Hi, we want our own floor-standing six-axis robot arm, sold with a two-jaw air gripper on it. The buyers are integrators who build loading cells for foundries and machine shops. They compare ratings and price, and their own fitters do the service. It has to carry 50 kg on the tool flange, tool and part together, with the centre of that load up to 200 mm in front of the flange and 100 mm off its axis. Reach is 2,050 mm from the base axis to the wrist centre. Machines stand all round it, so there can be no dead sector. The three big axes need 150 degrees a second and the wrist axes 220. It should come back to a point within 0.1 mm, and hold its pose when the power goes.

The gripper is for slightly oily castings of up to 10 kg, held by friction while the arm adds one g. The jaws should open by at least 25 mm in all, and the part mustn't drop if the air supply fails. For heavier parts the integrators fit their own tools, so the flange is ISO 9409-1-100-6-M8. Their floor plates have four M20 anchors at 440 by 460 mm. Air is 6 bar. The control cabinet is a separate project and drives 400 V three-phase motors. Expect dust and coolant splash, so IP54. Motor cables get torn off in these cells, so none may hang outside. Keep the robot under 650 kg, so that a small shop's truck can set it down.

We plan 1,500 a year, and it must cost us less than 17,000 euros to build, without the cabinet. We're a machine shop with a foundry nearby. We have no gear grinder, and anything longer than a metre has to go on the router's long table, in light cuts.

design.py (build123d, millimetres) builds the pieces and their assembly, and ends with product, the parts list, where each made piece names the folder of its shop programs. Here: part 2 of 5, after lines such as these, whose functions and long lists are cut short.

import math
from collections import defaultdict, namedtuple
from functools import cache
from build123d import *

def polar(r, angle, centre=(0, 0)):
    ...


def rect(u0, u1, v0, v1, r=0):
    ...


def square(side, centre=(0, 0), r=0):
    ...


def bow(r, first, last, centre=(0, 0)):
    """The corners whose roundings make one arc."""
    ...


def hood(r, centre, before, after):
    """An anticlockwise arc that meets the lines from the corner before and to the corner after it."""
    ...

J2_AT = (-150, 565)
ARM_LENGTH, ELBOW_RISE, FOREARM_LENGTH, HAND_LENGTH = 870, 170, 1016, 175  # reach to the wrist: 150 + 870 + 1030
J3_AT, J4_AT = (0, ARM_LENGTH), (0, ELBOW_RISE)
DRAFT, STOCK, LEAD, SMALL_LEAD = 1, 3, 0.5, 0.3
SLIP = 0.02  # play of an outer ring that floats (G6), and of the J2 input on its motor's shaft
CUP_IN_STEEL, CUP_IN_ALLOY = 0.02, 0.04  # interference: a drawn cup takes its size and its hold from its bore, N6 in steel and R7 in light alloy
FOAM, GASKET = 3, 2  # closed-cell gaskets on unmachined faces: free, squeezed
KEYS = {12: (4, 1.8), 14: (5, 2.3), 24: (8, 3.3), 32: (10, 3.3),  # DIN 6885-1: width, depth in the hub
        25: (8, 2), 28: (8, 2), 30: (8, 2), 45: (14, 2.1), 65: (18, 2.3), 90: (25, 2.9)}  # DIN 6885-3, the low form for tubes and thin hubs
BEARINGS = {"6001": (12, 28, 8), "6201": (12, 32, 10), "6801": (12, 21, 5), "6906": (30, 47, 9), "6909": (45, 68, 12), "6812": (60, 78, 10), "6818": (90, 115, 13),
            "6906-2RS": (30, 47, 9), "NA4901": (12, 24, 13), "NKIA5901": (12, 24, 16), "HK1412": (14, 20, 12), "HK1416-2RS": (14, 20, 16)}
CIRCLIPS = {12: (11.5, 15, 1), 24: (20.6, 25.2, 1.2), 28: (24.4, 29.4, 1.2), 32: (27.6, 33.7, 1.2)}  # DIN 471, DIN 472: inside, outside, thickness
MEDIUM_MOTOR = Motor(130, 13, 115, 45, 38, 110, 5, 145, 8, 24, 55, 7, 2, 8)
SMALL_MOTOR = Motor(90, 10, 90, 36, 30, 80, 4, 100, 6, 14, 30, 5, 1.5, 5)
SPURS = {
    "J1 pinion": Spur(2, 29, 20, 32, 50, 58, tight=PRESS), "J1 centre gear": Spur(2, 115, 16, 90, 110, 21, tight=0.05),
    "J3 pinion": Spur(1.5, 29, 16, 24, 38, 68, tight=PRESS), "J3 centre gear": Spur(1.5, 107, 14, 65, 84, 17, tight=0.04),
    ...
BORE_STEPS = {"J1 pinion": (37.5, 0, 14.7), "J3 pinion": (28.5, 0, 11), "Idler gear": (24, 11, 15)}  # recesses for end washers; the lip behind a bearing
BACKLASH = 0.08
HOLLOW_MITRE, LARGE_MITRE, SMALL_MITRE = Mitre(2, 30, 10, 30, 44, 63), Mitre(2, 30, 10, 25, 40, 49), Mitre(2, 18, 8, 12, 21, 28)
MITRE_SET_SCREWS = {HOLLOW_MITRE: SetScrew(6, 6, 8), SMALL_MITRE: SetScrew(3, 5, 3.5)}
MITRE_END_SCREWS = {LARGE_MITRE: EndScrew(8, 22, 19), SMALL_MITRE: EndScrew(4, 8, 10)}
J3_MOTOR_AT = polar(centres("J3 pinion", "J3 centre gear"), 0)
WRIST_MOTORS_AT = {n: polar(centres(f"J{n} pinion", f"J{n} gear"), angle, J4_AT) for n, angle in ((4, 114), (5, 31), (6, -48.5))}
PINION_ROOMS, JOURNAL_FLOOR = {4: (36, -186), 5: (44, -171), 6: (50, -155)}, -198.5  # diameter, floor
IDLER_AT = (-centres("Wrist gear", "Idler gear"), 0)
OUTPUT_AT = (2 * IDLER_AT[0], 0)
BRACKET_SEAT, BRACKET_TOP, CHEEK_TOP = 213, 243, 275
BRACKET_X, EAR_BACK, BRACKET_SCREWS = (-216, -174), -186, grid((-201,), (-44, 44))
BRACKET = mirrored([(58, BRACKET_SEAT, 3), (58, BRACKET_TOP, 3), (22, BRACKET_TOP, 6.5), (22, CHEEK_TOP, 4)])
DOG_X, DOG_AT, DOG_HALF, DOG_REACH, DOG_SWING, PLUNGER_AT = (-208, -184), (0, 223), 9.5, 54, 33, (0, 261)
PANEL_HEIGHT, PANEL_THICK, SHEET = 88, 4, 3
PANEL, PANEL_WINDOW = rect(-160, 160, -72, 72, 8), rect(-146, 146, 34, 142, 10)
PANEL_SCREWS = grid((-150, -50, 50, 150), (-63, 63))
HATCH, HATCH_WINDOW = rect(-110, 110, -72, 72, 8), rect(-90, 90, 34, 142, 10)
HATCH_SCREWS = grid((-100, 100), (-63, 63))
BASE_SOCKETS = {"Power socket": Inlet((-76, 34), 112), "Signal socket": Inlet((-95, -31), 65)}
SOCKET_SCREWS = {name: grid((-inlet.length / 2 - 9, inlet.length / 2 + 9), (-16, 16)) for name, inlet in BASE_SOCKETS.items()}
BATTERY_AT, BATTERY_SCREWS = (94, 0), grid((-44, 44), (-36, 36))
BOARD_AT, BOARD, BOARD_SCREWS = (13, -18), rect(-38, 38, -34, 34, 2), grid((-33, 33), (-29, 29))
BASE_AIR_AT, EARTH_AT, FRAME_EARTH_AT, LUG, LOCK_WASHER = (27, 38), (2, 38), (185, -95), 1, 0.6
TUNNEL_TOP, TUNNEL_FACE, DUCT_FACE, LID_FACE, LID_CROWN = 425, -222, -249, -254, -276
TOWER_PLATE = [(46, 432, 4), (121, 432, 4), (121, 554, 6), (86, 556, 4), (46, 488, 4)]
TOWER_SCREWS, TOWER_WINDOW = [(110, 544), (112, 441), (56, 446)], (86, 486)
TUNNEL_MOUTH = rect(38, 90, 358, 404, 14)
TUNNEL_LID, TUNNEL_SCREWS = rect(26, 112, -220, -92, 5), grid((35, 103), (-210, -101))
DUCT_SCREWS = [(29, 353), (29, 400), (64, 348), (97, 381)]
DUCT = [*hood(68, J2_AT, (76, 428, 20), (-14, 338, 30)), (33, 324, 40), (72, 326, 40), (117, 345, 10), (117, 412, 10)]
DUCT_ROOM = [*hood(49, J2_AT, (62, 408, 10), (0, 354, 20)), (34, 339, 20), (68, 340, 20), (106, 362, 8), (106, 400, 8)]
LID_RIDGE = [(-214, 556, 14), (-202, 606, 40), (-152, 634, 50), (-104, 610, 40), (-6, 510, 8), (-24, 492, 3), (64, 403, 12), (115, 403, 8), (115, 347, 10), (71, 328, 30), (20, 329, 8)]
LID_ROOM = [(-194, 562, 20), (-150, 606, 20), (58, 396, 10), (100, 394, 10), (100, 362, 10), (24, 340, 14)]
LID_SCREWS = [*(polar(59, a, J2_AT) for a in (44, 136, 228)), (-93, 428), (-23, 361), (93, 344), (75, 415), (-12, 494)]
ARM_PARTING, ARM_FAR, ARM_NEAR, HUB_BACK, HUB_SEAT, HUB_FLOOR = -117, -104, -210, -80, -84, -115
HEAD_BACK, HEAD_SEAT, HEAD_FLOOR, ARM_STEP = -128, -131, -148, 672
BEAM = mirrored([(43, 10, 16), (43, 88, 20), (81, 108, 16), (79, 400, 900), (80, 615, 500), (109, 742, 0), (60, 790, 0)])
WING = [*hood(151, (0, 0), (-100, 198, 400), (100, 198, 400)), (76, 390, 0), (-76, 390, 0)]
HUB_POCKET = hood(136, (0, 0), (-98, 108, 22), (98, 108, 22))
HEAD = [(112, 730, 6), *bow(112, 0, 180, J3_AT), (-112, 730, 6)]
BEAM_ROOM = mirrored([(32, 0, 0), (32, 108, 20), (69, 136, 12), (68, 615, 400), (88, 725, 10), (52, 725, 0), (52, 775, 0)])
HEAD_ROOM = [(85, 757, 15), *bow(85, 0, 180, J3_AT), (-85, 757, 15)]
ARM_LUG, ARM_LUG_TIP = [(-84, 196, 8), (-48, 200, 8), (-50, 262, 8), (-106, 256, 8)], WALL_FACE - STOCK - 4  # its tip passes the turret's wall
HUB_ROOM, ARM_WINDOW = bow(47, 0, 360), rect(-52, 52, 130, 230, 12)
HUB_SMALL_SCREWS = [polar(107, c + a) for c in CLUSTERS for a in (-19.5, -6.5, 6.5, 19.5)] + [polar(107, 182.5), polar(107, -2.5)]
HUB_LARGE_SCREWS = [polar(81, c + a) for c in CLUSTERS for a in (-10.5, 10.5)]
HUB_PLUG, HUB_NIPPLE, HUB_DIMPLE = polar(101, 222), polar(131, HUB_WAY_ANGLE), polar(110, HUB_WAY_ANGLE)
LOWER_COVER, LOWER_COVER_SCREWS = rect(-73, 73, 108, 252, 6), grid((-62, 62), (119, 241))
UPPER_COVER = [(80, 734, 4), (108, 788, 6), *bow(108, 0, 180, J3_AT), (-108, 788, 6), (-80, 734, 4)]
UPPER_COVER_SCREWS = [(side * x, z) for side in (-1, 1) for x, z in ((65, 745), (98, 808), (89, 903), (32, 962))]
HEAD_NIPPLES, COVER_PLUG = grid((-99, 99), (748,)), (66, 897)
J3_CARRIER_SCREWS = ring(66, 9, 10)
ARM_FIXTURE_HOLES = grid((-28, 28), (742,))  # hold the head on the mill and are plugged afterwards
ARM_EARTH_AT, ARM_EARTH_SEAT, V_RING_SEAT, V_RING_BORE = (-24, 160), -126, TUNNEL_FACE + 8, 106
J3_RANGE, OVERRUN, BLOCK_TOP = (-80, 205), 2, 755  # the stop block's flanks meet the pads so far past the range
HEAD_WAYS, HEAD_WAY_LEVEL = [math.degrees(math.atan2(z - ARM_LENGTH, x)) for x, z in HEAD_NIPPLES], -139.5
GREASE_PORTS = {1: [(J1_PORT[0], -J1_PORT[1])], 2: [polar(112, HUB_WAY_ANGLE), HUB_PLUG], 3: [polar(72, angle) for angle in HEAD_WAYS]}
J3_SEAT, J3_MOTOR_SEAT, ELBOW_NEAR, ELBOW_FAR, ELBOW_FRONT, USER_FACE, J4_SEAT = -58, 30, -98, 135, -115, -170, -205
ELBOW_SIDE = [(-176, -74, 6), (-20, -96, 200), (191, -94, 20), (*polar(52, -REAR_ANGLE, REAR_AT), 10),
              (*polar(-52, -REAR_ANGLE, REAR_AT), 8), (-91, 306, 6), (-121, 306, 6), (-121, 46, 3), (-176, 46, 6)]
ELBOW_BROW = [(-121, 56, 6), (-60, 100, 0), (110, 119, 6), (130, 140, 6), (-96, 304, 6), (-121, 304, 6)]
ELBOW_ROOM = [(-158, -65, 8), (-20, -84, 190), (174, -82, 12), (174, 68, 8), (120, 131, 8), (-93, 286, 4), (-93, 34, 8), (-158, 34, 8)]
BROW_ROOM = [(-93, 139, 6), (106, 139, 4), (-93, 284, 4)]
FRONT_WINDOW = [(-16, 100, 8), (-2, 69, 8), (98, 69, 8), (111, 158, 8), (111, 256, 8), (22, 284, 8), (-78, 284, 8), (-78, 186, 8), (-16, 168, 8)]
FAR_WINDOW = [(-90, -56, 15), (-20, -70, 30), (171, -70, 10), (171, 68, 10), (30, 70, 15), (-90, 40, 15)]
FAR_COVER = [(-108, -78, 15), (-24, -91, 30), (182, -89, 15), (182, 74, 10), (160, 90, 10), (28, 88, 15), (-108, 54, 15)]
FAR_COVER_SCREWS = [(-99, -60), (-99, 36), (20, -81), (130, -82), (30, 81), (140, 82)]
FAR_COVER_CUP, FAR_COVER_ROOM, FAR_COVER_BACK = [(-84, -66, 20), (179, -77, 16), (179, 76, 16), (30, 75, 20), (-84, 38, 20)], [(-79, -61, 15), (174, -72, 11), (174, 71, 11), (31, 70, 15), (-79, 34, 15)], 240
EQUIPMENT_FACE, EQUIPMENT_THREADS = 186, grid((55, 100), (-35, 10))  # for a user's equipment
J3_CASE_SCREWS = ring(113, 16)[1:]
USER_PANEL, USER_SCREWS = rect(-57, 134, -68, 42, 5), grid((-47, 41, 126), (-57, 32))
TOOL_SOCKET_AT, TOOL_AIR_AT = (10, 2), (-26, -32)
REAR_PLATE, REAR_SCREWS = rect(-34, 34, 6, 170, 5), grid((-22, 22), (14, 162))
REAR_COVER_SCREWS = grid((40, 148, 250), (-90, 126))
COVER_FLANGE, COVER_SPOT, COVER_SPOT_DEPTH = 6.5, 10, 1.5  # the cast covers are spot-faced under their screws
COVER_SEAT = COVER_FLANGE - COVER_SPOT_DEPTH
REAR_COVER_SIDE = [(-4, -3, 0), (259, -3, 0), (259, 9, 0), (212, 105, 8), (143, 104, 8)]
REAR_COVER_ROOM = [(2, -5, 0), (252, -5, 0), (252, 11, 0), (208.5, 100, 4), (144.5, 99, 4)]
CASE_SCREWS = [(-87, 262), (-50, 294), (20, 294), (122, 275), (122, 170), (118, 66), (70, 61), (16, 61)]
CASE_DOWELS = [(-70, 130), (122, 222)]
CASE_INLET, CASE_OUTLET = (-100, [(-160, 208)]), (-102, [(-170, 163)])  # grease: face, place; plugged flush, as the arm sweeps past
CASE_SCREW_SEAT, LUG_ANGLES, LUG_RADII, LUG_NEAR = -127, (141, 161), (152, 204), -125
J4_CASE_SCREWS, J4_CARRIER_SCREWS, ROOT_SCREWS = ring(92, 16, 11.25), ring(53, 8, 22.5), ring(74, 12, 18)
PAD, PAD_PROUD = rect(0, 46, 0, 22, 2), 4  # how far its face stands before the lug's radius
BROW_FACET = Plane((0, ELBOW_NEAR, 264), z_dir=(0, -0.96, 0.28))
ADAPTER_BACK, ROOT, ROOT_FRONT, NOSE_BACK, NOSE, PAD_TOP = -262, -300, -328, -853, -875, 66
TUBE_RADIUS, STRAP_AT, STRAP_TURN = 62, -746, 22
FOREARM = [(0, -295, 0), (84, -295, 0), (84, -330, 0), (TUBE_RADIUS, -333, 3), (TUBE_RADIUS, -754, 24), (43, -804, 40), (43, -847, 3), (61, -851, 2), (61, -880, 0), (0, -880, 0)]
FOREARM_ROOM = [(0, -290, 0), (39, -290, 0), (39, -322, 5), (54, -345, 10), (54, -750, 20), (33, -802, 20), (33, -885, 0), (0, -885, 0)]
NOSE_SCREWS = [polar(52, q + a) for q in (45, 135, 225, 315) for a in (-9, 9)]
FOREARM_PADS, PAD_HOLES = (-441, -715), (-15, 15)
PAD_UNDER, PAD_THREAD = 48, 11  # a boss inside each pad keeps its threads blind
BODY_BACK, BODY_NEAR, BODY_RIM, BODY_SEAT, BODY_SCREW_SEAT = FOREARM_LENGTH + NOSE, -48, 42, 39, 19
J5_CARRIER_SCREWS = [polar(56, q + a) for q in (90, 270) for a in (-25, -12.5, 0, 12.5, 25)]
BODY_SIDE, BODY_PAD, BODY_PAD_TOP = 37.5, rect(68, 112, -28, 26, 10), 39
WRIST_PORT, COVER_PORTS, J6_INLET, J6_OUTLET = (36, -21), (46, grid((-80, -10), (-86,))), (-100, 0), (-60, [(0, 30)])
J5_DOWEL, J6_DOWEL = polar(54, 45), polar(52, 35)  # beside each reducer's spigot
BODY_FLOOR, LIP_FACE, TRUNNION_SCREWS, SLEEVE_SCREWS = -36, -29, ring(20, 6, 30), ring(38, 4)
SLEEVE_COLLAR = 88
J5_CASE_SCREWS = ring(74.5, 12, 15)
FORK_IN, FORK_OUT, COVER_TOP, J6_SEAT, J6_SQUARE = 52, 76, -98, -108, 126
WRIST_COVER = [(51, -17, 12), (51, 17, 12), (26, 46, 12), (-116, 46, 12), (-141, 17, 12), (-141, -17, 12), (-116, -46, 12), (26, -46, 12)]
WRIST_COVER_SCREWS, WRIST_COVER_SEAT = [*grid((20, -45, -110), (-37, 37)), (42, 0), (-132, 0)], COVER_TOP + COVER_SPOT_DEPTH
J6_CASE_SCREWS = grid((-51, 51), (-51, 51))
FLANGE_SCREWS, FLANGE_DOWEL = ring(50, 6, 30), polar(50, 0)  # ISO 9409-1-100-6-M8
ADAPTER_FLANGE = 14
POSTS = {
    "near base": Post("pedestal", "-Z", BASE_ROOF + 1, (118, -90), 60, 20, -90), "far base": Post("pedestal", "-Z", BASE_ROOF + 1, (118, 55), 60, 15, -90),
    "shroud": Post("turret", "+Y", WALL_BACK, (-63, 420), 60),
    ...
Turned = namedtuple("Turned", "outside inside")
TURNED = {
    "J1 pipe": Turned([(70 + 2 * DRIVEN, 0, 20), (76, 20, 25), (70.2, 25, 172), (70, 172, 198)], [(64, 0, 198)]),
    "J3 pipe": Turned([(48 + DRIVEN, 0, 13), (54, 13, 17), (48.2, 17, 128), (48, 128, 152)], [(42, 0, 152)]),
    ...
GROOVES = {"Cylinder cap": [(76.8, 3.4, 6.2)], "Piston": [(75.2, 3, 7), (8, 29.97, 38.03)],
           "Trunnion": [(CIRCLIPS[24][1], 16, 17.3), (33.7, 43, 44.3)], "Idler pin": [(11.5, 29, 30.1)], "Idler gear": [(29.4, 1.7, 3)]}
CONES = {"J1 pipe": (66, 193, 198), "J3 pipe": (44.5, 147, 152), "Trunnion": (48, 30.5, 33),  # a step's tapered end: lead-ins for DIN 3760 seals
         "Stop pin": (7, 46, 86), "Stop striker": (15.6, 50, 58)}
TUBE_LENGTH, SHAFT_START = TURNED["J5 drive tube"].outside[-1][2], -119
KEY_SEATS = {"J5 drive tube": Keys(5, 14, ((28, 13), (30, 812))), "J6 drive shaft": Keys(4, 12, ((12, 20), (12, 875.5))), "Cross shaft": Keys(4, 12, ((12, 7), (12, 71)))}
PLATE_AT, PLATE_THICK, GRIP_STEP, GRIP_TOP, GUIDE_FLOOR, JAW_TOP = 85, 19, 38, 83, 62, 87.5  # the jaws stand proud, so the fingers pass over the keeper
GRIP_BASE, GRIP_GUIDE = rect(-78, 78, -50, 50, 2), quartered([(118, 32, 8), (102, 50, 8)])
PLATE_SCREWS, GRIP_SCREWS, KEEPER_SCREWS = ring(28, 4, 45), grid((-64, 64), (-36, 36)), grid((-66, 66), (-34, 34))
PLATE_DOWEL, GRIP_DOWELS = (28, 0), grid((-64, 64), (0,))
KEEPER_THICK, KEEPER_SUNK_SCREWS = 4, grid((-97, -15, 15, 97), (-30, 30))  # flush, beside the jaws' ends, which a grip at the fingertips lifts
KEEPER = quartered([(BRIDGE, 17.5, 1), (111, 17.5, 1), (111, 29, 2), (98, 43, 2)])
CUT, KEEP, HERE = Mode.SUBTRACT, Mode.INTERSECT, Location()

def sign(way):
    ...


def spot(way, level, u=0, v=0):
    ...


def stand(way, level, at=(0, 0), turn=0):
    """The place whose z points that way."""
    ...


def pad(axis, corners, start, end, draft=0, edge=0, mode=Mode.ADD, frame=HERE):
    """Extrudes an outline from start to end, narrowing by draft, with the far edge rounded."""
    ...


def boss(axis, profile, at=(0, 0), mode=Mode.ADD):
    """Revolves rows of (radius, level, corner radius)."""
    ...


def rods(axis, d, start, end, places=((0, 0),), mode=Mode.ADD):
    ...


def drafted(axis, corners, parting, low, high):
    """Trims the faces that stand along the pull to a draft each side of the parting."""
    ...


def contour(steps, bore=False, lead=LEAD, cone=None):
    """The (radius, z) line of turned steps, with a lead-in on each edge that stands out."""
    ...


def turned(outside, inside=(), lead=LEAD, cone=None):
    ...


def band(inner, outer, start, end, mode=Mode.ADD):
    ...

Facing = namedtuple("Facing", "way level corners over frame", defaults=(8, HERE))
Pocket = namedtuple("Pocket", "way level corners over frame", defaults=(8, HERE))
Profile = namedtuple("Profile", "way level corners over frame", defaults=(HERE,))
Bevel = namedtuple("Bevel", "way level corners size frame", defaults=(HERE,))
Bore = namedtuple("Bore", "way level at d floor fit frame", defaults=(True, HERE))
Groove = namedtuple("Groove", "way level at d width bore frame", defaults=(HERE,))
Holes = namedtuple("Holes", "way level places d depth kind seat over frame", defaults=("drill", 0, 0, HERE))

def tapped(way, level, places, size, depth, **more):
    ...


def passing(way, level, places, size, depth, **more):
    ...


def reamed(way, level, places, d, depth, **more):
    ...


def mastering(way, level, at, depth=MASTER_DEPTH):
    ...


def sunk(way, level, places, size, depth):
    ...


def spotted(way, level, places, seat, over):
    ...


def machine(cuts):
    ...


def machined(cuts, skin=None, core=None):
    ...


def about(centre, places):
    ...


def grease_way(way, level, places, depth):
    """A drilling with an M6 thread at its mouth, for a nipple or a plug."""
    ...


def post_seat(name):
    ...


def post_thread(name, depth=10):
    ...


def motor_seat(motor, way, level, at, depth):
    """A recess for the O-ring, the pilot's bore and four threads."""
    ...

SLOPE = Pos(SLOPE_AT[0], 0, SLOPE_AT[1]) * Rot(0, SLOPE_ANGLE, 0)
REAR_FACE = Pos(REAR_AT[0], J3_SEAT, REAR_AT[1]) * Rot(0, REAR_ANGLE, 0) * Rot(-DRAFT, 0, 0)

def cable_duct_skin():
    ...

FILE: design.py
@cache
def cable_duct_core():
    with BuildPart() as core:
        pad("Y", DUCT_ROOM, DUCT_FACE - 2, TUNNEL_FACE - 5, DRAFT, 2)
        rods("Y", 15, TUNNEL_FACE, POSTS["duct"].level, [POSTS["duct"].at], CUT)
        pad("Y", TUNNEL_MOUTH, TUNNEL_FACE - 8, TUNNEL_FACE + 2)
        rods("Y", 88, TUNNEL_FACE - 8, TUNNEL_FACE + 2, [J2_AT])
    return core.part


DUCT_FIELD = rect(-222, 122, 318, 638)
CABLE_DUCT_CUTS = [
    Facing("+Y", TUNNEL_FACE, DUCT_FIELD, 2),
    passing("+Y", TUNNEL_FACE, DUCT_SCREWS, 6, 7),
    tapped("+Y", TUNNEL_FACE, [POSTS["duct"].at], 6, 12),
    Facing("-Y", DUCT_FACE, DUCT_FIELD, 2),
    tapped("-Y", DUCT_FACE, LID_SCREWS, 6, 13),
]


def make_cable_duct():
    return machined(CABLE_DUCT_CUTS, cable_duct_skin(), cable_duct_core())


@cache
def duct_lid_skin():
    with BuildPart() as skin:
        pad("Y", LID_RIDGE, LID_FACE + 1, LID_CROWN, 6, 4)
        pad("Z", [(-225, LID_FACE, 0), (-140, LID_CROWN - 1, 0), (-225, LID_CROWN - 1, 0)], 440, 650, mode=CUT)
        pad("Y", DUCT, DUCT_FACE + 2, LID_FACE - 1, DRAFT)
    return skin.part


@cache
def duct_lid_core():
    with BuildPart() as core:
        pad("Y", LID_ROOM, DUCT_FACE + 2, LID_CROWN + 5, 6, 3)
        pad("Z", [(-225, LID_FACE + 5, 0), (-140, LID_CROWN + 4, 0), (-225, LID_CROWN + 4, 0)], 440, 650, mode=CUT)
    return core.part


DUCT_LID_CUTS = [Facing("+Y", DUCT_FACE, DUCT_FIELD, 2), passing("+Y", DUCT_FACE, LID_SCREWS, 6, 7), spotted("-Y", LID_FACE, LID_SCREWS, 13, 23)]


def make_duct_lid():
    return machined(DUCT_LID_CUTS, duct_lid_skin(), duct_lid_core())


@cache
def lower_arm_skin():
    with BuildPart() as skin:
        pad("Y", WING, ARM_PARTING, -185, DRAFT)
        pad("X", [(-128, -170, 0), (-128, -70, 8), (-141, -56, 8), (-182, 400, 0), (-200, 400, 0), (-200, -170, 0)], -170, 170, mode=CUT)
        pad("Y", HUB_POCKET, -170, ARM_PARTING, 2, 4, CUT)
        pad("Y", WING, ARM_PARTING, HUB_BACK, DRAFT, 5)
        pad("X", [(HUB_BACK + 1, 116, 0), (ARM_FAR - 8, 400, 0), (HUB_BACK + 1, 400, 0)], -170, 170, mode=CUT)  # clears the buffer's boss
        pad("Y", BEAM, ARM_PARTING, ARM_NEAR, DRAFT, 12)
        pad("Y", BEAM, ARM_PARTING, ARM_FAR, DRAFT, 11)
        pad("Y", HEAD, ARM_PARTING, ARM_NEAR - STOCK, DRAFT)
        pad("Y", rect(-75, 75, 106, 254, 8), ARM_PARTING, ARM_NEAR - STOCK - 1, DRAFT)
        boss("Y", [(0, -110, 0), (78, -110, 0), (78, -116, 0), (63.5, -116, 12), (58, V_RING_SEAT, 1), (V_RING_BORE / 2, V_RING_SEAT, 0),
                   (V_RING_BORE / 2 - 0.1, TUNNEL_FACE + 3, 1), (0, TUNNEL_FACE + 3, 0)])
        pad("Y", rect(135, 158, -9, 9, 4), ARM_PARTING, -92, 3, 2, frame=Rot(0, -305, 0))
        # grease boss and its rib
        pad("Y", bow(13, 0, 360, HUB_NIPPLE), ARM_PARTING, -144, 3, 2)
        pad("Y", rect(50, 131, -7, 7, 6), ARM_PARTING, -131, 3, 4, frame=Rot(0, -205, 0))
        # skirt over the reducer, and the lug that meets the buffer in front and the pad behind
        with BuildSketch(Plane.XY.rotated((0, -100, 0))):
            Polygon((138, HUB_BACK - 8), (150, HUB_BACK - 8), (149, -54), (140, -54), align=None)
        revolve(axis=Axis((0, 0, 0), (0, -1, 0)), revolution_arc=115)
        for angle, side in ((100, 1), (215, -1)):
            pad("X", [(HUB_BACK, 0, 0), (-50, 22 * side, 0), (-50, -side, 0), (HUB_BACK, -side, 0)], 125, 160, mode=CUT, frame=Rot(0, -angle, 0))
        pad("Y", ARM_LUG, ARM_PARTING, ARM_LUG_TIP, 2, 3)
    return skin.part


@cache
def lower_arm_core():
    with BuildPart() as core:
        pad("Y", BEAM_ROOM, -160, ARM_NEAR + 9, edge=6)
        pad("Y", BEAM_ROOM, -160, ARM_FAR - 10, edge=6)
        pad("X", [(ARM_FAR, ARM_STEP - 56, 0), (HEAD_FLOOR, ARM_STEP, 20), (HEAD_FLOOR, 800, 0), (ARM_FAR, 800, 0)], -100, 100, mode=CUT)
        pad("Y", HEAD_ROOM, ARM_NEAR - STOCK, HEAD_FLOOR, edge=4)
        pad("Y", HUB_ROOM, TUNNEL_FACE + 3, ARM_FAR - 12, edge=8)
        pad("Y", ARM_WINDOW, -190, ARM_NEAR - STOCK - 1)
        rods("Y", 22, ARM_FAR, POSTS["arm"].level, [POSTS["arm"].at], CUT)
        rods("Y", 22, ARM_FAR, ARM_EARTH_SEAT - 2, [ARM_EARTH_AT], CUT)
    return core.part


def stop_flank(lug_angle, end, side):
    """The foot and the top of one flank of the stop block; it lies flat on its pad."""
    angle = lug_angle - end + side * OVERRUN
    origin = polar(PAD_PROUD, angle + 90 * side, J3_AT)
    return [(*polar((z - origin[1]) / math.sin(math.radians(angle)), angle, origin), 11) for z in (ARM_STEP, BLOCK_TOP)]


HEAD_CLEARING = [(-124, 995, 11), (-124, ARM_STEP, 11), *stop_flank(LUG_ANGLES[1], J3_RANGE[0], 1),
                 *stop_flank(LUG_ANGLES[0], J3_RANGE[1], -1)[::-1], (124, ARM_STEP, 11), (124, 995, 11)]
LOWER_ARM_DATUMS = [tapped("-Y", -144, [HUB_NIPPLE], 6, 10), Holes("+Y", HUB_BACK, [HUB_NIPPLE], 5, 54), post_thread("arm", 44),
                    Holes("+Y", ARM_FAR, ARM_FIXTURE_HOLES, 8.5, 46), tapped("+Y", ARM_FAR, ARM_FIXTURE_HOLES, 10, 14), Holes("-Y", ARM_NEAR - STOCK, ARM_FIXTURE_HOLES, 8.5, 14)]
LOWER_ARM_CUTS = [
    Bore("+Y", HUB_BACK, (0, 0), 240, HUB_SEAT),
    Pocket("+Y", HEAD_BACK, HEAD_CLEARING, 25),
    Bore("+Y", HEAD_BACK, J3_AT, 170, HEAD_SEAT),
    Bore("+Y", HEAD_SEAT, J3_AT, 55, HEAD_SEAT - 4, False),
    Bore("+Y", HEAD_SEAT - 4, J3_AT, 48, HEAD_FLOOR - 1),
    Pocket("-Y", ARM_NEAR - 1, rect(-84, 84, 98, 262, 11), STOCK),
    Pocket("-Y", ARM_NEAR - 1, rect(-120, 120, 722, 990, 11), 12),
    spotted("-Y", HUB_FLOOR, HUB_SMALL_SCREWS + [HUB_PLUG], 21, 3),
    spotted("-Y", HUB_FLOOR, HUB_LARGE_SCREWS, 27, 6),
    spotted("-Y", ARM_EARTH_SEAT, [ARM_EARTH_AT], 27, 3),
    spotted("-Y", HEAD_FLOOR + 1, about(J3_AT, J3_CARRIER_SCREWS), 21, 3),
]
HUB_PORT = spot("Y", HUB_SEAT, *GREASE_PORTS[2][0])
HUB_WAY = Plane(HUB_PORT, z_dir=HUB_PORT - spot("Y", -128, *HUB_NIPPLE)).location
HEAD_MOUTHS = [Pos(0, HEAD_WAY_LEVEL, ARM_LENGTH) * Rot(0, -angle, 0) * stand("+X", 174) for angle in HEAD_WAYS]
LOWER_ARM_JIG = [
    Holes("+Y", HUB_SEAT, [HUB_DIMPLE], 12, 0.5, "long"),  # its cone gives the slanted grease way a square start
    Holes("+Z", 2, [(0, 0)], 4, 49, frame=HUB_WAY),
    tapped("+Y", HUB_BACK, [HUB_NIPPLE], 6, 9),
    *(cut for mouth in HEAD_MOUTHS for cut in (Holes("+Z", 4, [(0, 0)], 8.5, 111, "long", frame=mouth), tapped("+Z", 4, [(0, 0)], 10, 17, frame=mouth))),
    Holes("-Y", ARM_NEAR - 1, HEAD_NIPPLES, 5, 69),
    Holes("+Y", HEAD_SEAT, about(J3_AT, GREASE_PORTS[3]), 5, HEAD_SEAT - HEAD_WAY_LEVEL),
    passing("+Y", HUB_SEAT, HUB_SMALL_SCREWS, 12, 35),
    passing("+Y", HUB_SEAT, HUB_LARGE_SCREWS, 16, 35),
    passing("+Y", HEAD_SEAT, about(J3_AT, J3_CARRIER_SCREWS), 12, 19),
    tapped("-Y", ARM_NEAR - 1, LOWER_COVER_SCREWS + UPPER_COVER_SCREWS + HEAD_NIPPLES, 6, 13),
    tapped("-Y", HUB_FLOOR, [HUB_PLUG], 12, 36),
    tapped("-Y", ARM_EARTH_SEAT, [ARM_EARTH_AT], 4, 9),
    mastering("-X", -151, (-108, 0)),
    mastering("+X", 112, (-138, ARM_LENGTH)),
]


def make_lower_arm():
    return machined(LOWER_ARM_DATUMS + LOWER_ARM_CUTS + LOWER_ARM_JIG, lower_arm_skin(), lower_arm_core())


@cache
def elbow_housing_skin():
    with BuildPart() as skin:
        pad("Y", ELBOW_SIDE, J3_SEAT, ELBOW_FAR + STOCK, DRAFT)
        pad("Y", ELBOW_BROW, J3_SEAT, ELBOW_NEAR, DRAFT, 3)
        pad("Y", bow(130, 0, 360), J3_SEAT, -22, DRAFT, 6)
        pad("Y", bow(126, 0, 360), J3_SEAT, J3_SEAT - STOCK, 3)
        split(bisect_by=BROW_FACET, keep=Keep.BOTTOM)
    return skin.part


@cache
def elbow_housing_core():
    with BuildPart() as core:
        pad("Y", ELBOW_ROOM, J3_SEAT + 8, ELBOW_FAR - 10)
        boss("Y", [(0, -60, 0), (126, -60, 0), (126, -28, 5), (96, -28, 5), (96, 1, 8), (0, 1, 0)], mode=CUT)
        pad("Y", rect(35, 190, -67, 67, 10), 0, J3_MOTOR_SEAT + STOCK, mode=CUT)
        rods("Y", 72, -60, 1, [J3_MOTOR_AT], CUT)
        rods("Y", 164, J3_SEAT - STOCK, -30)
        rods("Y", 44, -45, J3_MOTOR_SEAT + STOCK + 1, [(0, 0), J3_MOTOR_AT])
        pad("Y", BROW_ROOM, J3_SEAT + 10, ELBOW_NEAR + 8)
        split(bisect_by=BROW_FACET.offset(-8), keep=Keep.BOTTOM)
        pad("X", FRONT_WINDOW, -72, ELBOW_FRONT - 6)
        pad("X", rect(-39, 117, -47, 22, 8), -150, USER_FACE - 6)
        pad("Y", FAR_WINDOW, ELBOW_FAR - 15, ELBOW_FAR + STOCK)
        pad("Z", [(12, -78, 8), (190, -78, 8), (215, -48, 8), (246, -48, 8), (246, 112, 8), (12, 112, 8)], -20, 7, frame=SLOPE)
        pad("Z", rect(-18, 18, 100, 150, 8), -20, 0, frame=REAR_FACE)
    return core.part


ELBOW_HOUSING_CUTS = [
    Facing("+Y", ELBOW_FAR, rect(-180, 190, -135, 310), STOCK),
    Pocket("+Y", J3_MOTOR_SEAT, rect(30, 170, -67.5, 67.5, 11), STOCK),
    *motor_seat(MEDIUM_MOTOR, "+Y", J3_MOTOR_SEAT, J3_MOTOR_AT, 20),
    Bore("+Y", J3_MOTOR_SEAT - 5.5, J3_MOTOR_AT, 50, -49, False),
    tapped("+Y", ELBOW_FAR, FAR_COVER_SCREWS, 5, 12),
    tapped("+Y", ELBOW_FAR, [POSTS["motors"].at], 6, 12),
    post_seat("elbow"),
    Pocket("-Y", J3_SEAT, bow(128, 0, 360), 41),
    Bore("-Y", J3_SEAT, (0, 0), 199, -48),
    Bore("-Y", -48, (0, 0), 172, -26, False),
    Bore("-Y", -26, (0, 0), 78 + SLIP, -12),
    Bore("-Y", -12, (0, 0), 70, -10.5, False),
    Bore("-Y", -10.5, (0, 0), 62, -3),
    Bore("-Y", -3, (0, 0), 50, 2, False),
    tapped("-Y", J3_SEAT, J3_CASE_SCREWS, 10, 20),
    Facing("+X", EQUIPMENT_FACE, rect(-62, 140, -92, 76), 6),
    tapped("+X", EQUIPMENT_FACE, EQUIPMENT_THREADS, 8, 15),
    Pocket("-X", ELBOW_FRONT, rect(-110, 147, 46.5, 318, 11), 9),
    Facing("-X", USER_FACE, rect(-62, 140, -82, 50)),
    tapped("-X", ELBOW_FRONT, CASE_SCREWS, 8, 16),
    reamed("-X", ELBOW_FRONT, CASE_DOWELS, 10, 12),
    tapped("-X", USER_FACE, USER_SCREWS, 6, 11),
    Facing("+Z", 0, rect(-24, 290, -102, 140), 9, SLOPE),
    tapped("+Z", 0, REAR_COVER_SCREWS, 5, 12, frame=SLOPE),
]
ELBOW_HOUSING_JIG = [tapped("+Z", 0, REAR_SCREWS, 5, 16, frame=REAR_FACE), post_thread("elbow"), mastering("+X", EQUIPMENT_FACE, (-40, 0))]


def make_elbow_housing():
    return machined(ELBOW_HOUSING_CUTS + ELBOW_HOUSING_JIG, elbow_housing_skin(), elbow_housing_core())


def rear_facets(inset):
    """Cuts the two lower rear corners of the cover."""
    for y, side in ((-83, -1), (118, 1)):
        facet = Plane((204, y, 0), z_dir=(0.5, 0.86 * side, 0.05)).offset(-inset)
        split(bisect_by=facet, keep=Keep.BOTTOM)


@cache
def rear_cover_skin():
    with BuildPart() as skin:
        pad("Z", rect(-20, 280, -83, 118), -2, 140, DRAFT)
        pad("Y", REAR_COVER_SIDE, -90, 125, mode=KEEP)
        rear_facets(0)
        pad("Z", rect(-4, 260, ELBOW_NEAR, ELBOW_FAR - 1, 6), -2, COVER_FLANGE, 3)
        split(bisect_by=Plane(SLOPE.inverse() * BROW_FACET.location), keep=Keep.BOTTOM)
    return skin.part


@cache
def rear_cover_core():
    with BuildPart() as core:
        pad("Z", rect(-20, 280, -78.5, 113.5), -2, 140, DRAFT)
        pad("Y", REAR_COVER_ROOM, -90, 125, mode=KEEP)
        rear_facets(5)
    return core.part


REAR_COVER_CUTS = [Facing("-Z", 0, rect(-8, 264, -102, 140), 2), passing("-Z", 0, REAR_COVER_SCREWS, 5, COVER_FLANGE + 1), spotted("+Z", COVER_SEAT, REAR_COVER_SCREWS, COVER_SPOT + 2, 2)]


def make_rear_cover():
    return machined(REAR_COVER_CUTS, rear_cover_skin(), rear_cover_core())


@cache
def j3_motor_cover_skin():
    with BuildPart() as skin:
        pad("Y", FAR_COVER, ELBOW_FAR - 2, ELBOW_FAR + COVER_FLANGE, 3)
        pad("Y", FAR_COVER_CUP, ELBOW_FAR - 2, FAR_COVER_BACK, DRAFT, 10)
    return skin.part


@cache
def j3_motor_cover_core():
    with BuildPart() as core:
        pad("Y", FAR_COVER_ROOM, ELBOW_FAR - 2, FAR_COVER_BACK - 5, DRAFT, 5)
    return core.part


J3_MOTOR_COVER_CUTS = [Facing("-Y", ELBOW_FAR, rect(-112, 186, -120, 94), 2), passing("-Y", ELBOW_FAR, FAR_COVER_SCREWS, 5, COVER_FLANGE + 1),
                       spotted("+Y", ELBOW_FAR + COVER_SEAT, FAR_COVER_SCREWS, COVER_SPOT, 2)]


def make_j3_motor_cover():
    return machined(J3_MOTOR_COVER_CUTS, j3_motor_cover_skin(), j3_motor_cover_core())


@cache
def gear_case_skin():
    with BuildPart() as skin:
        boss("X", [(0, -120, 0), (101, -120, 0), (101, J4_SEAT - 6, 0), (0, J4_SEAT - 6, 0)], J4_AT)
        drafted("Y", rect(J4_SEAT - 5, -100, 0, 320), 0, -110, 110)
        for side in (ELBOW_NEAR, ELBOW_FAR):
            pad("Y", [(-139, 49, 8), (ELBOW_FRONT + 5, 49, 7), (ELBOW_FRONT + 5, 307, 7), (-139, 307, 10)], 0, side, DRAFT, 4)
        (first, last), (inner, outer) = LUG_ANGLES, LUG_RADII
        pad("Y", [(*polar(r, a), 3) for r, a in ((inner, first), (outer, first), (outer, last), (inner, last), (inner - 12, last - 2))], 0, LUG_NEAR, DRAFT, 2)
        pad("Y", bow(14, 0, 360, (-160, 208)), 0, -100, 1.5, 2)
        pad("Y", rect(-196, -134, 150, 188, 7), 0, -102, DRAFT, 2)
        split(bisect_by=BROW_FACET, keep=Keep.BOTTOM)
    return skin.part


@cache
def gear_case_core():
    with BuildPart() as core:
        boss("X", [(0, -134, 0), (82, -134, 8), (82, -186, 8), (57, -186, 3), (57, J4_SEAT - 5, 0), (0, J4_SEAT - 5, 0)], J4_AT)
    return core.part


GEAR_CASE_DATUMS = [passing("+X", ELBOW_FRONT + 5, CASE_SCREWS, 8, 31)]
GEAR_CASE_CUTS = [
    Facing("-X", J4_SEAT, square(210, J4_AT), 6),
    Bore("-X", J4_SEAT, J4_AT, 150, -198),
    Bore("-X", -198, J4_AT, 119, -128, False),
    Bore("-X", -128, J4_AT, 28 + SLIP, SHAFT_START + 1),  # this bearing floats; the wrist end locates both shafts
    tapped("-X", J4_SEAT, about(J4_AT, J4_CASE_SCREWS), 6, 15),
    Facing("+X", ELBOW_FRONT, rect(-126, 140, 40, 312), 6),
    *(cut for at in WRIST_MOTORS_AT.values() for cut in motor_seat(SMALL_MOTOR, "+X", ELBOW_FRONT, at, 12)),
    *(Bore("+X", ELBOW_FRONT - 4.5, WRIST_MOTORS_AT[n], d, floor, False) for n, (d, floor) in PINION_ROOMS.items()),
    Bore("+X", PINION_ROOMS[4][1], WRIST_MOTORS_AT[4], BEARINGS["HK1412"][1] - CUP_IN_ALLOY, JOURNAL_FLOOR),
    reamed("+X", ELBOW_FRONT, CASE_DOWELS, 10, 13),
    spotted("-X", CASE_SCREW_SEAT, CASE_SCREWS, 15, 13),
]
GEAR_CASE_JIG = [*grease_way("-Y", *CASE_INLET, 30), *grease_way("-Y", *CASE_OUTLET, 22), mastering("+Y", 101, (-160, ELBOW_RISE))]


def make_gear_case():
    return machined(GEAR_CASE_DATUMS + GEAR_CASE_CUTS + GEAR_CASE_JIG, gear_case_skin(), gear_case_core())


@cache
def forearm_skin():
    with BuildPart() as skin:
        boss("X", FOREARM)
        drafted("Z", rect(NOSE - 4, ROOT + 4, -100, 100), 0, -90, 90)
        for side in (-1, 1):
            pad("Z", rect(-860, -747, -7, 7, 5), 0, 57 * side, DRAFT, 3)
            pad("Z", [(-860, -56, 6), (-742, -61, 6), (-742, 61, 6), (-860, 56, 6)], 0, 6 * side, 3, 3)
        for x in FOREARM_PADS:
            pad("Z", rect(x - 26, x + 26, -18, 18, 6), 0, PAD_TOP + 2, 2)
    return skin.part


@cache
def forearm_core():
    with BuildPart() as core:
        boss("X", FOREARM_ROOM)
        for x in FOREARM_PADS:
            pad("Z", rect(x - 26, x + 26, -11, 11, 8), TUBE_RADIUS, PAD_UNDER, 15, 2, CUT)
    return core.part


FOREARM_TURNED = [
    Facing("+X", ROOT, square(180)),
    Bore("+X", ROOT, (0, 0), 84, ROOT - 5),
    Facing("-X", NOSE, square(180)),
    Bore("-X", NOSE, (0, 0), SLEEVE_COLLAR, NOSE + 4.5),
]
FOREARM_CUTS = [
    *(Pocket("+Z", PAD_TOP, rect(x - 30, x + 30, -22, 22, 11), 2) for x in FOREARM_PADS),
    tapped("+Z", PAD_TOP, [(x + step, 0) for x in FOREARM_PADS for step in PAD_HOLES], 5, PAD_THREAD),
    *(Pocket(way, 43.5 * sign(way), rect(NOSE_BACK, NOSE_BACK + 15, -28, 28, 6.5), 18, Rot(45, 0, 0)) for way in ("+Z", "+Y", "-Z", "-Y")),
]
FOREARM_JIG = [passing("+X", ROOT, ROOT_SCREWS, 8, 30), passing("-X", NOSE, NOSE_SCREWS, 8, 24), mastering("+Y", 84, ((ROOT + ROOT_FRONT) / 2, 0))]
ROOT_COLLAR = 132

def make_forearm():
    with BuildPart() as piece:
        add(machined(FOREARM_TURNED + FOREARM_CUTS + FOREARM_JIG, forearm_skin(), forearm_core()))
        boss("X", rect(ROOT_COLLAR / 2, 90, ROOT_FRONT - 10, ROOT_FRONT), mode=CUT)
    return piece.part


@cache
def wrist_body_skin():
    with BuildPart() as skin:
        boss("Y", [(0, -54, 0), (46, -54, 0), (46, 13, 3), (68, 18, 3), (68, 48, 0), (0, 48, 0)])
        drafted("Z", rect(-90, 90, BODY_NEAR - 4, BODY_RIM + 4), 0, -75, 75)
        boss("X", [(0, 112, 0), (38, 116, 0), (61, 123, 3), (61, BODY_BACK + 6, 0), (0, BODY_BACK + 6, 0)])
        boss("X", [(0, 0, 0), (40.5, 0, 0), (40.5, 38, 10), (36, 52, 0), (0, 52, 0)])
        drafted("Z", rect(-90, BODY_BACK + 4, -90, 90), 0, -75, 75)
        for side in (-1, 1):
            pad("Z", rect(-10, 140, -45, 41, 18), 0, BODY_SIDE * side, DRAFT, 16)
            pad("Z", BODY_PAD, 0, BODY_PAD_TOP * side, DRAFT, 1.2)
            pad("Z", [(76, -42, 7), (122, -60, 7), (136, -60, 7), (136, 60, 7), (122, 60, 7), (84, 38, 7)], 0, 9 * side, 3, 5)
    return skin.part


@cache
def wrist_body_core():
    with BuildPart() as core:
        boss("X", [(0, 0, 0), (35.5, 0, 0), (35.5, 36, 5), (33, 46, 2), (29, 50, 2), (29, BODY_BACK + 6, 0), (0, BODY_BACK + 6, 0)])
        pad("Y", bow(36, 0, 360), BODY_RIM + 6, -33, edge=3)
    return core.part


WRIST_BODY_CUTS = [
    Facing("+X", BODY_BACK, square(130), 5),
    Bore("+X", BODY_BACK, (0, 0), 64, 44),
    tapped("+X", BODY_BACK, NOSE_SCREWS, 8, 20),
    tapped("+X", BODY_BACK, SLEEVE_SCREWS, 4, 10),
    Pocket("+Y", BODY_RIM, bow(71, 0, 360), 5),
    Bore("+Y", BODY_RIM, (0, 0), 124, BODY_SEAT),
    passing("+Y", BODY_SEAT, J5_CARRIER_SCREWS, 6, 22),
    reamed("+Y", BODY_SEAT, [J5_DOWEL], 8, 10),
    Bore("+Y", BODY_FLOOR + STOCK, (0, 0), 52, BODY_FLOOR, False),
    Pocket("-Y", BODY_NEAR, bow(49, 0, 360), 5),
    Bore("-Y", BODY_NEAR, (0, 0), 30, BODY_FLOOR + 1),
    passing("-Y", BODY_NEAR, TRUNNION_SCREWS, 5, 13),
    spotted("-Y", BODY_SCREW_SEAT, J5_CARRIER_SCREWS, 11, 8),
]
WRIST_PORTS = [tapped(way, BODY_SIDE * sign(way), [WRIST_PORT], 6, 13) for way in ("+Z", "-Z")]
WRIST_BODY_JIG = [*WRIST_PORTS, mastering("+Z", BODY_PAD_TOP, (90, -22))]


def make_wrist_body():
    return machined(WRIST_BODY_CUTS + WRIST_BODY_JIG, wrist_body_skin(), wrist_body_core())


@cache
def wrist_housing_skin():
    with BuildPart() as skin:
        pad("Y", hood(83, (0, 0), (J6_SEAT - 5, -65, 4), (J6_SEAT - 5, 65, 4)), FORK_IN, FORK_OUT + STOCK, DRAFT)
        pad("Y", [(J6_SEAT - 5, -65, 4), (-92, -65, 10), (-66, -30, 4), (-66, 30, 4), (-92, 65, 10), (J6_SEAT - 5, 65, 4)], FORK_IN, -64, DRAFT)
        pad("Y", WRIST_COVER, FORK_IN, -FORK_OUT - STOCK, 0.6)
    return skin.part


@cache
def wrist_housing_core():
    with BuildPart() as core:
        pad("Y", [(60, -70, 0), (60, 70, 0), (-102, 70, 0), (-63, 16, 15), (-63, -16, 15), (-102, -70, 0)], -FORK_IN, FORK_IN)
        rods("Y", 142, 6, FORK_IN)
        rods("Y", 128, 40, FORK_OUT + STOCK)
        rods("Y", 56, -40, -FORK_OUT - STOCK)
        pad("Y", rect(-145, J6_SEAT - 3, -50, 50), -64, FORK_IN)
        pad("Y", [(-115, -21.5, 0), *bow(21.5, -90, 90, OUTPUT_AT), (-115, 21.5, 0)], LIP_FACE, 0)  # room for the last mitre pair
        rods("X", 46, J6_SEAT - 5, -98)
        rods("X", 20, J6_SEAT, -86, J6_CASE_SCREWS, CUT)
    return core.part


WRIST_HOUSING_CUTS = [
    Facing("+Y", FORK_OUT, rect(-118, 88, -88, 88), STOCK),
    Bore("+Y", FORK_OUT, (0, 0), 134, FORK_IN - 1),
    tapped("+Y", FORK_OUT, J5_CASE_SCREWS, 6, 13),
    Facing("-Y", -FORK_OUT, rect(-145, 55, -50, 50), STOCK),
    Bore("-Y", -FORK_OUT, (0, 0), 68, -62),
    Bore("-Y", -62, (0, 0), 62, 1 - FORK_IN),
    Bore("-Y", -FORK_OUT, OUTPUT_AT, 32, -62),
    Bore("-Y", -62, OUTPUT_AT, 28, -49, False),
    Bore("-Y", -49, OUTPUT_AT, 24, -32),
    Bore("-Y", -32, OUTPUT_AT, 21, LIP_FACE + 1, False),
    Groove("-Y", -72, OUTPUT_AT, CIRCLIPS[32][1], 1.3, 32),
    Groove("-Y", -45, OUTPUT_AT, CIRCLIPS[24][1], 1.3, 24),  # behind the needle bearing
    reamed("-Y", -FORK_OUT, [IDLER_AT], 12, 17),
    tapped("-Y", -FORK_OUT, WRIST_COVER_SCREWS, 5, 11),
    Pocket("-X", J6_SEAT, rect(-65, 90, -80, 80, 11), 36),
    Bore("-X", J6_SEAT, (0, 0), 64, J6_SEAT + 3.5),
    Bore("-X", J6_SEAT + 3.5, (0, 0), 52, -96, False),
    tapped("-X", J6_SEAT, J6_CASE_SCREWS, 8, 14),
    reamed("-X", J6_SEAT, [J6_DOWEL], 8, 10),
]
WRIST_HOUSING_JIG = [*grease_way("+Y", FORK_OUT, [J6_INLET], 52), mastering("+Z", 83, (0, 62))]


def make_wrist_housing():
    return machined(WRIST_HOUSING_CUTS + WRIST_HOUSING_JIG, wrist_housing_skin(), wrist_housing_core())


@cache
def wrist_cover_skin():
    with BuildPart() as skin:
        pad("Y", WRIST_COVER, 2 - FORK_OUT, COVER_TOP, DRAFT, 2)
    return skin.part


@cache
def wrist_cover_core():
    with BuildPart() as core:
        pad("Y", [*bow(28, -90, 90), *bow(28, 90, 270, OUTPUT_AT)], 2 - FORK_OUT, COVER_TOP + 4, 2, 2)
    return core.part


WRIST_COVER_CUTS = [Facing("+Y", -FORK_OUT, rect(-145, 55, -50, 50), 2), passing("+Y", -FORK_OUT, WRIST_COVER_SCREWS, 5, 22.5),
                    spotted("-Y", WRIST_COVER_SEAT, WRIST_COVER_SCREWS, COVER_SPOT, 2)]
WRIST_COVER_JIG = grease_way("+Z", *COVER_PORTS, 21)


def make_wrist_cover():
    return machined(WRIST_COVER_CUTS + WRIST_COVER_JIG, wrist_cover_skin(), wrist_cover_core())


# ================================================================ laser-cut plates
Plate = namedtuple("Plate", "corners thick holes windows", defaults=((),))
PLATES = {
    "Connector panel": Plate(PANEL, PANEL_THICK, [(6.6, PANEL_SCREWS), (4.2, about(BOARD_AT, BOARD_SCREWS)), (14.5, [BASE_AIR_AT])],
                             [*(rect(u - length / 2, u + length / 2, v - 17.5, v + 17.5, 3) for (u, v), length in BASE_SOCKETS.values()), square(77, BATTERY_AT, 4)]),
    "Front hatch": Plate(HATCH, SHEET, [(6.6, HATCH_SCREWS)]),
    "Tower plate": Plate(TOWER_PLATE, SHEET, [(6.6, TOWER_SCREWS)]),
    "Tunnel lid": Plate(TUNNEL_LID, SHEET, [(6.6, TUNNEL_SCREWS)]),
    "Lower cover": Plate(LOWER_COVER, SHEET, [(6.6, LOWER_COVER_SCREWS)]),
    "Upper cover": Plate(UPPER_COVER, SHEET, [(6.6, UPPER_COVER_SCREWS), (14, [COVER_PLUG])]),
    "User panel": Plate(USER_PANEL, SHEET, [(6.6, USER_SCREWS), (24.5, [TOOL_SOCKET_AT]), (14.5, [TOOL_AIR_AT])]),
    "Rear plate": Plate(REAR_PLATE, SHEET, [(5.5, REAR_SCREWS)]),
    "Jaw keeper": Plate(KEEPER, KEEPER_THICK, [(6.6, KEEPER_SCREWS)]),
    "Stop pad": Plate(PAD, 6, []),
    "Panel gasket": Plate(PANEL, FOAM, [(6.6, PANEL_SCREWS)], [[(u, v - PANEL_HEIGHT, r) for u, v, r in PANEL_WINDOW]]),
    "Hatch gasket": Plate(HATCH, FOAM, [(6.6, HATCH_SCREWS)], [[(u, v - PANEL_HEIGHT, r) for u, v, r in HATCH_WINDOW]]),
    "Tower gasket": Plate(TOWER_PLATE, FOAM, [(6.6, TOWER_SCREWS), (44, [TOWER_WINDOW])]),
    "Rear gasket": Plate(REAR_PLATE, FOAM, [(5.5, REAR_SCREWS)], [rect(-20, 20, 26, 150, 8)]),
}
PANEL_JIG = [
    tapped("+Z", PANEL_THICK, [p for name, inlet in BASE_SOCKETS.items() for p in about(inlet.at, SOCKET_SCREWS[name])] + about(BATTERY_AT, BATTERY_SCREWS), 4, 6),
    tapped("+Z", PANEL_THICK, [EARTH_AT], 4, 6),
]
KEEPER_JIG = [sunk("+Z", KEEPER_THICK, KEEPER_SUNK_SCREWS, 4, 5)]


def plate(name):
    spec = PLATES[name]
    with BuildPart() as piece:
        pad("Z", spec.corners, 0, spec.thick)
        for d, places in spec.holes:
            rods("Z", d, 0, spec.thick, places, CUT)
        for window in spec.windows:
            pad("Z", window, 0, spec.thick, mode=CUT)
    return piece.part


def make_connector_panel():
    return machined(PANEL_JIG, plate("Connector panel"))


def make_front_hatch():
    return plate("Front hatch")


def make_tower_plate():
    return plate("Tower plate")


def make_tunnel_lid():
    return plate("Tunnel lid")


def make_lower_cover():
    return plate("Lower cover")


def make_upper_cover():
    return plate("Upper cover")


def make_user_panel():
    return plate("User panel")


def make_rear_plate():
    return plate("Rear plate")


def make_stop_pad():
    return plate("Stop pad")


def make_panel_gasket():
    return plate("Panel gasket")


def make_hatch_gasket():
    return plate("Hatch gasket")


def make_tower_gasket():
    return plate("Tower gasket")


def make_rear_gasket():
    return plate("Rear gasket")


def make_jaw_keeper():
    return machined(KEEPER_JIG, plate("Jaw keeper"))


# ================================================================ turned pieces and shafts
def lathe_piece(name, lead=LEAD):
    with BuildPart() as piece:
        turned(*TURNED[name], lead, CONES.get(name))
        for d, start, end in GROOVES.get(name, []):
            band(*((10, d) if TURNED[name].inside else (d, 200)), start, end, CUT)
    return piece.part


def key_outline(shaft, length, centre=0):
    """Round-ended; a short key is square-ended."""
    width = KEYS[shaft][0]
    return rect(-width / 2, width / 2, centre - length / 2, centre + length / 2, width / 2 if length > 1.5 * width else 1)


def key_floor(shaft, height):
    return shaft / 2 + KEYS[shaft][1] - 0.3 - height


def key_seats(name):
    height, length, seats = KEY_SEATS[name]
    return [Pocket("+X", key_floor(shaft, height), key_outline(shaft, length, z), height) for shaft, z in seats]


def keyway(shaft, start, end):
    width, depth = KEYS[shaft]
    pad("Z", rect(0, shaft / 2 + depth, -width / 2, width / 2), start, end, mode=CUT)


def fitted_key(shaft, start, end):
    pad("X", key_outline(shaft, end - start, (start + end) / 2), shaft / 2 - 2, shaft / 2 + KEYS[shaft][1] - 0.3)


def make_j1_pipe():
    return lathe_piece("J1 pipe")


def make_j3_pipe():
    return lathe_piece("J3 pipe")


def make_stop_pin():
    return lathe_piece("Stop pin")


def make_stop_striker():
    return lathe_piece("Stop striker", SMALL_LEAD)


SLEEVE_LENGTH, TRUNNION_FLANGE = TURNED["Bearing sleeve"].outside[-1][2], LIP_FACE - BODY_NEAR
JOURNAL_COLLAR, JOURNAL_LENGTH = TURNED["J4 journal"].outside[-1][1:]
SLEEVE_JIG = [sunk("+Z", SLEEVE_LENGTH, SLEEVE_SCREWS, 4, 5)]
TRUNNION_JIG = [tapped("-Z", TRUNNION_FLANGE, TRUNNION_SCREWS, 5, 9.5)]
JOURNAL_CUTS = [passing("-Z", JOURNAL_COLLAR, [(0, 0)], 5, JOURNAL_LENGTH - JOURNAL_COLLAR + 1, seat=9.5, over=JOURNAL_COLLAR)]


def make_bearing_sleeve():
    return machined(SLEEVE_JIG, lathe_piece("Bearing sleeve"))


def make_trunnion():
    return machined(TRUNNION_JIG, lathe_piece("Trunnion"))


def make_j4_journal():
    return machined(JOURNAL_CUTS, lathe_piece("J4 journal"))


def make_idler_pin():
    return lathe_piece("Idler pin")


def make_cylinder_cap():
    return lathe_piece("Cylinder cap")


def make_piston():
    return lathe_piece("Piston")


def make_cross_shaft():
    return machined(key_seats("Cross shaft"), lathe_piece("Cross shaft"))


def flipped(places):
    return [(u, -v) for u, v in places]


FOREARM_ADAPTER_CUTS = [passing("+Z", 23, J4_CARRIER_SCREWS, 8, 21, seat=15, over=15), tapped("+Z", 38, flipped(ROOT_SCREWS), 8, 20)]
TOOL_ADAPTER_CUTS = [
    passing("+Z", ADAPTER_FLANGE, FLANGE_SCREWS, 8, ADAPTER_FLANGE + 1),
    Holes("+Z", ADAPTER_FLANGE, [FLANGE_DOWEL], 8, ADAPTER_FLANGE + 0.5, "ream"),
    tapped("+Z", PLATE_AT, PLATE_SCREWS, 8, 18),
    Holes("+Z", PLATE_AT, [PLATE_DOWEL], 8, 11, "ream"),
]


def make_forearm_adapter():
    return machined(FOREARM_ADAPTER_CUTS, lathe_piece("Forearm adapter"))


def make_tool_adapter():
    return machined(TOOL_ADAPTER_CUTS, lathe_piece("Tool adapter"))


def make_j5_drive_tube():
    return machined(key_seats("J5 drive tube"), lathe_piece("J5 drive tube", SMALL_LEAD))


SHAFT_END_JIG = [tapped("+Z", TURNED["J6 drive shaft"].outside[-1][2], [(0, 0)], MITRE_END_SCREWS[SMALL_MITRE].size, MITRE_END_SCREWS[SMALL_MITRE].depth)]


def make_j6_drive_shaft():
    return machined(key_seats("J6 drive shaft") + SHAFT_END_JIG, lathe_piece("J6 drive shaft", SMALL_LEAD))


# ================================================================ gears
def half_tooth(module, teeth, r, play=BACKLASH):
    """Half the angle of a 20 degree involute tooth at radius r."""
    pitch_r, pressure = module * teeth / 2, math.radians(20)
    here = math.acos(min(pitch_r * math.cos(pressure) / r, 1))
    return math.degrees((math.pi * module / 2 - play) / (2 * pitch_r) + math.tan(pressure) - pressure - math.tan(here) + here)


def gear_seat(name):
    """The ground part of the bore."""
    gear, (_, start, end) = SPURS[name], BORE_STEPS.get(name, (0, 0, 0))
    return (gear.bore - gear.tight, *((0, start) if start else (end, gear.length)))


def gear_blank(name, bore=None):
    gear, (d, start, end) = SPURS[name], gear_seat(name)
    inside = sorted(filter(None, [(bore or d, start, end), BORE_STEPS.get(name)]), key=lambda step: step[1])
    return Turned([(gear.module * (gear.teeth + 2), 0, gear.face), (gear.hub, gear.face, gear.length)], inside)


def set_screw_hole(name):
    gear = SPURS[name]
    wall = (gear.hub - gear.bore) / 2
    return [tapped("+Y", gear.hub / 2, [(0, max((gear.face + gear.length) / 2, gear.length - 10))], gear.screw, wall + 2)] if gear.screw else []


def spur_gear(name):
    gear = SPURS[name]
    radii = [gear.module * (gear.teeth / 2 + k) for k in (-1.25, -0.6, 0.2, 1)]
    flank = [(r, half_tooth(gear.module, gear.teeth, r)) for r in radii]
    step = 360 / gear.teeth
    edges = []
    for k in range(gear.teeth):
        up, down = ([polar(r, k * step + side * a) for r, a in flank] for side in (-1, 1))
        edges += [Edge.make_line(*up[:2]), Edge.make_three_point_arc(*up[1:]), Edge.make_line(up[3], down[3]), Edge.make_three_point_arc(*down[:0:-1]),
                  Edge.make_line(down[1], down[0]), Edge.make_line(down[0], polar(radii[0], (k + 1) * step - flank[0][1]))]
    with BuildPart() as piece:
        extrude(Face(Wire(edges)), gear.face, (0, 0, 1))
        turned([(gear.hub, 1, gear.length)])
        boss("Z", [(r, z, 0) for r, z in [(0, 0), *contour(gear_blank(name).inside, bore=True), (0, gear.length)]], mode=CUT)
        if name in GROOVES:
            band(10, *GROOVES[name][0], CUT)
        else:
            keyway(gear.bore, 0, gear.length)
        machine(set_screw_hole(name))
    return piece.part


def make_j1_pinion():
    return spur_gear("J1 pinion")


def make_j1_centre_gear():
    return spur_gear("J1 centre gear")


def make_j3_pinion():
    return spur_gear("J3 pinion")


def make_j3_centre_gear():
    return spur_gear("J3 centre gear")


def make_j4_pinion():
    return spur_gear("J4 pinion")


def make_j4_gear():
    return spur_gear("J4 gear")


def make_j5_pinion():
    return spur_gear("J5 pinion")


def make_j5_gear():
    return spur_gear("J5 gear")


def make_j6_pinion():
    return spur_gear("J6 pinion")


def make_j6_gear():
    return spur_gear("J6 gear")


def make_wrist_gear():
    return spur_gear("Wrist gear")


def make_idler_gear():
    return spur_gear("Idler gear")


def mitre_screw_at(gear):
    return 0, MITRE_SET_SCREWS[gear].at - gear.back


def mitre_front(gear):
    """The level of the face that looks at the apex."""
    pitch_r, slant = gear.module * gear.teeth / 2, math.sqrt(0.5)
    return -(1 - gear.face * slant / pitch_r) * (pitch_r + 1.6 * gear.module * slant)


def mitre_gear(gear):
    """The apex is the origin; the hub points to -z."""
    m, pitch_r, slant = gear.module, gear.module * gear.teeth / 2, math.sqrt(0.5)
    cone = pitch_r / slant
    toe = 1 - gear.face / cone

    def on_heel(height, scale=1):
        return scale * (pitch_r + height * slant), scale * (height * slant - pitch_r)

    def gap(scale):
        side = []
        for height in (-1.25 * m, -0.6 * m, 0, 0.55 * m, 1.15 * m):
            wide = (cone + height) * math.radians(180 * slant / gear.teeth - half_tooth(m, gear.teeth / slant, cone + height, 0.12))
            r, z = on_heel(height, scale)
            side.append((r, wide * scale, z))
        return Face(Wire.make_polygon(side + [(x, -y, z) for x, y, z in reversed(side)]))

    with BuildPart() as space:
        loft([gap(toe - 0.03), gap(1.03)], ruled=True)
    front, back = on_heel(-1.6 * m, toe), on_heel(-2.2 * m)
    body = [(gear.bore / 2, front[1]), front, on_heel(m, toe), on_heel(m), back, (gear.hub / 2, back[1]), (gear.hub / 2, -gear.back), (gear.bore / 2, -gear.back)]
    with BuildPart() as piece:
        boss("Z", [(r, z, 0) for r, z in body])
        add([Rot(0, 0, 360 * (k + 0.5) / gear.teeth) * space.part for k in range(gear.teeth)], mode=CUT)
        keyway(gear.bore, -gear.back, 0)
        if gear in MITRE_SET_SCREWS:
            rods("Y", MITRE_SET_SCREWS[gear].size, 0, gear.hub / 2, [mitre_screw_at(gear)], CUT)
    return piece.part


def make_hollow_mitre_gear():
    return mitre_gear(HOLLOW_MITRE)


def make_large_mitre_gear():
    return mitre_gear(LARGE_MITRE)


def make_small_mitre_gear():
    return mitre_gear(SMALL_MITRE)


# ================================================================ pieces milled from the solid
DOG_EDGE, SLOT_STEP = 6, 232  # the dog's bevels clear the slot's round corners
DOG_SLOT = rect(*DOG_X, -DOG_HALF, DOG_HALF, DOG_EDGE + 0.5)
STOP_BRACKET_CUTS = [
    Profile("-X", BRACKET_X[1], BRACKET, BRACKET_X[1] - BRACKET_X[0]),
    Bevel("-X", BRACKET_X[0], BRACKET, 0.8),
    reamed("-X", BRACKET_X[0], [DOG_AT], 10, BRACKET_X[1] - BRACKET_X[0] + 0.5),
    reamed("-X", BRACKET_X[0], [DOG_AT], 12, 10),
    tapped("-X", BRACKET_X[0], [PLUNGER_AT], 12, 12),
    *(Pocket("+X", EAR_BACK, rect(30 * side, 72 * side, 200, 256, 11), BRACKET_X[1] - EAR_BACK) for side in (-1, 1)),
    Pocket("+Z", BRACKET_TOP, rect(DOG_X[0], -160, -42, 42, 11), CHEEK_TOP - BRACKET_TOP),
    Pocket("+Z", SLOT_STEP, rect(*DOG_X, -17, 17, DOG_EDGE + 0.5), BRACKET_TOP - SLOT_STEP),
    Pocket("+Z", BRACKET_SEAT - 0.5, DOG_SLOT, SLOT_STEP - BRACKET_SEAT + 0.5),
    passing("+Z", BRACKET_TOP, BRACKET_SCREWS, 12, BRACKET_TOP - BRACKET_SEAT + 0.3),
    *(Pocket("+Z", -DOG_HALF - 0.5, DOG_SLOT, 41, Pos(0, *DOG_AT) * Rot(side * DOG_SWING, 0, 0)) for side in (-1, 1)),
]
DOG, DOG_THICK = rect(-DOG_HALF, DOG_HALF, -DOG_HALF, DOG_REACH + DOG_HALF, DOG_HALF), DOG_X[1] - DOG_X[0] - 0.2
STOP_DOG_CUTS = [Profile("+Z", 0, DOG, DOG_THICK), Bevel("+Z", DOG_THICK, DOG, DOG_EDGE), reamed("+Z", DOG_THICK, [(0, 0)], 10, DOG_THICK + 0.5), Bevel("-Z", 0, DOG, DOG_EDGE)]
GRIPPER_PLATE_CUTS = [
    Profile("+Z", 0, GRIP_BASE, PLATE_THICK),
    passing("+Z", 10, PLATE_SCREWS, 8, 11, seat=15, over=9),
    passing("+Z", PLATE_THICK, GRIP_SCREWS, 8, 20),
    Holes("+Z", PLATE_THICK, [PLATE_DOWEL, *GRIP_DOWELS], 8, PLATE_THICK + 0.5, "ream"),
    Bore("-Z", 0, (0, 0), 40, 3.5),
]
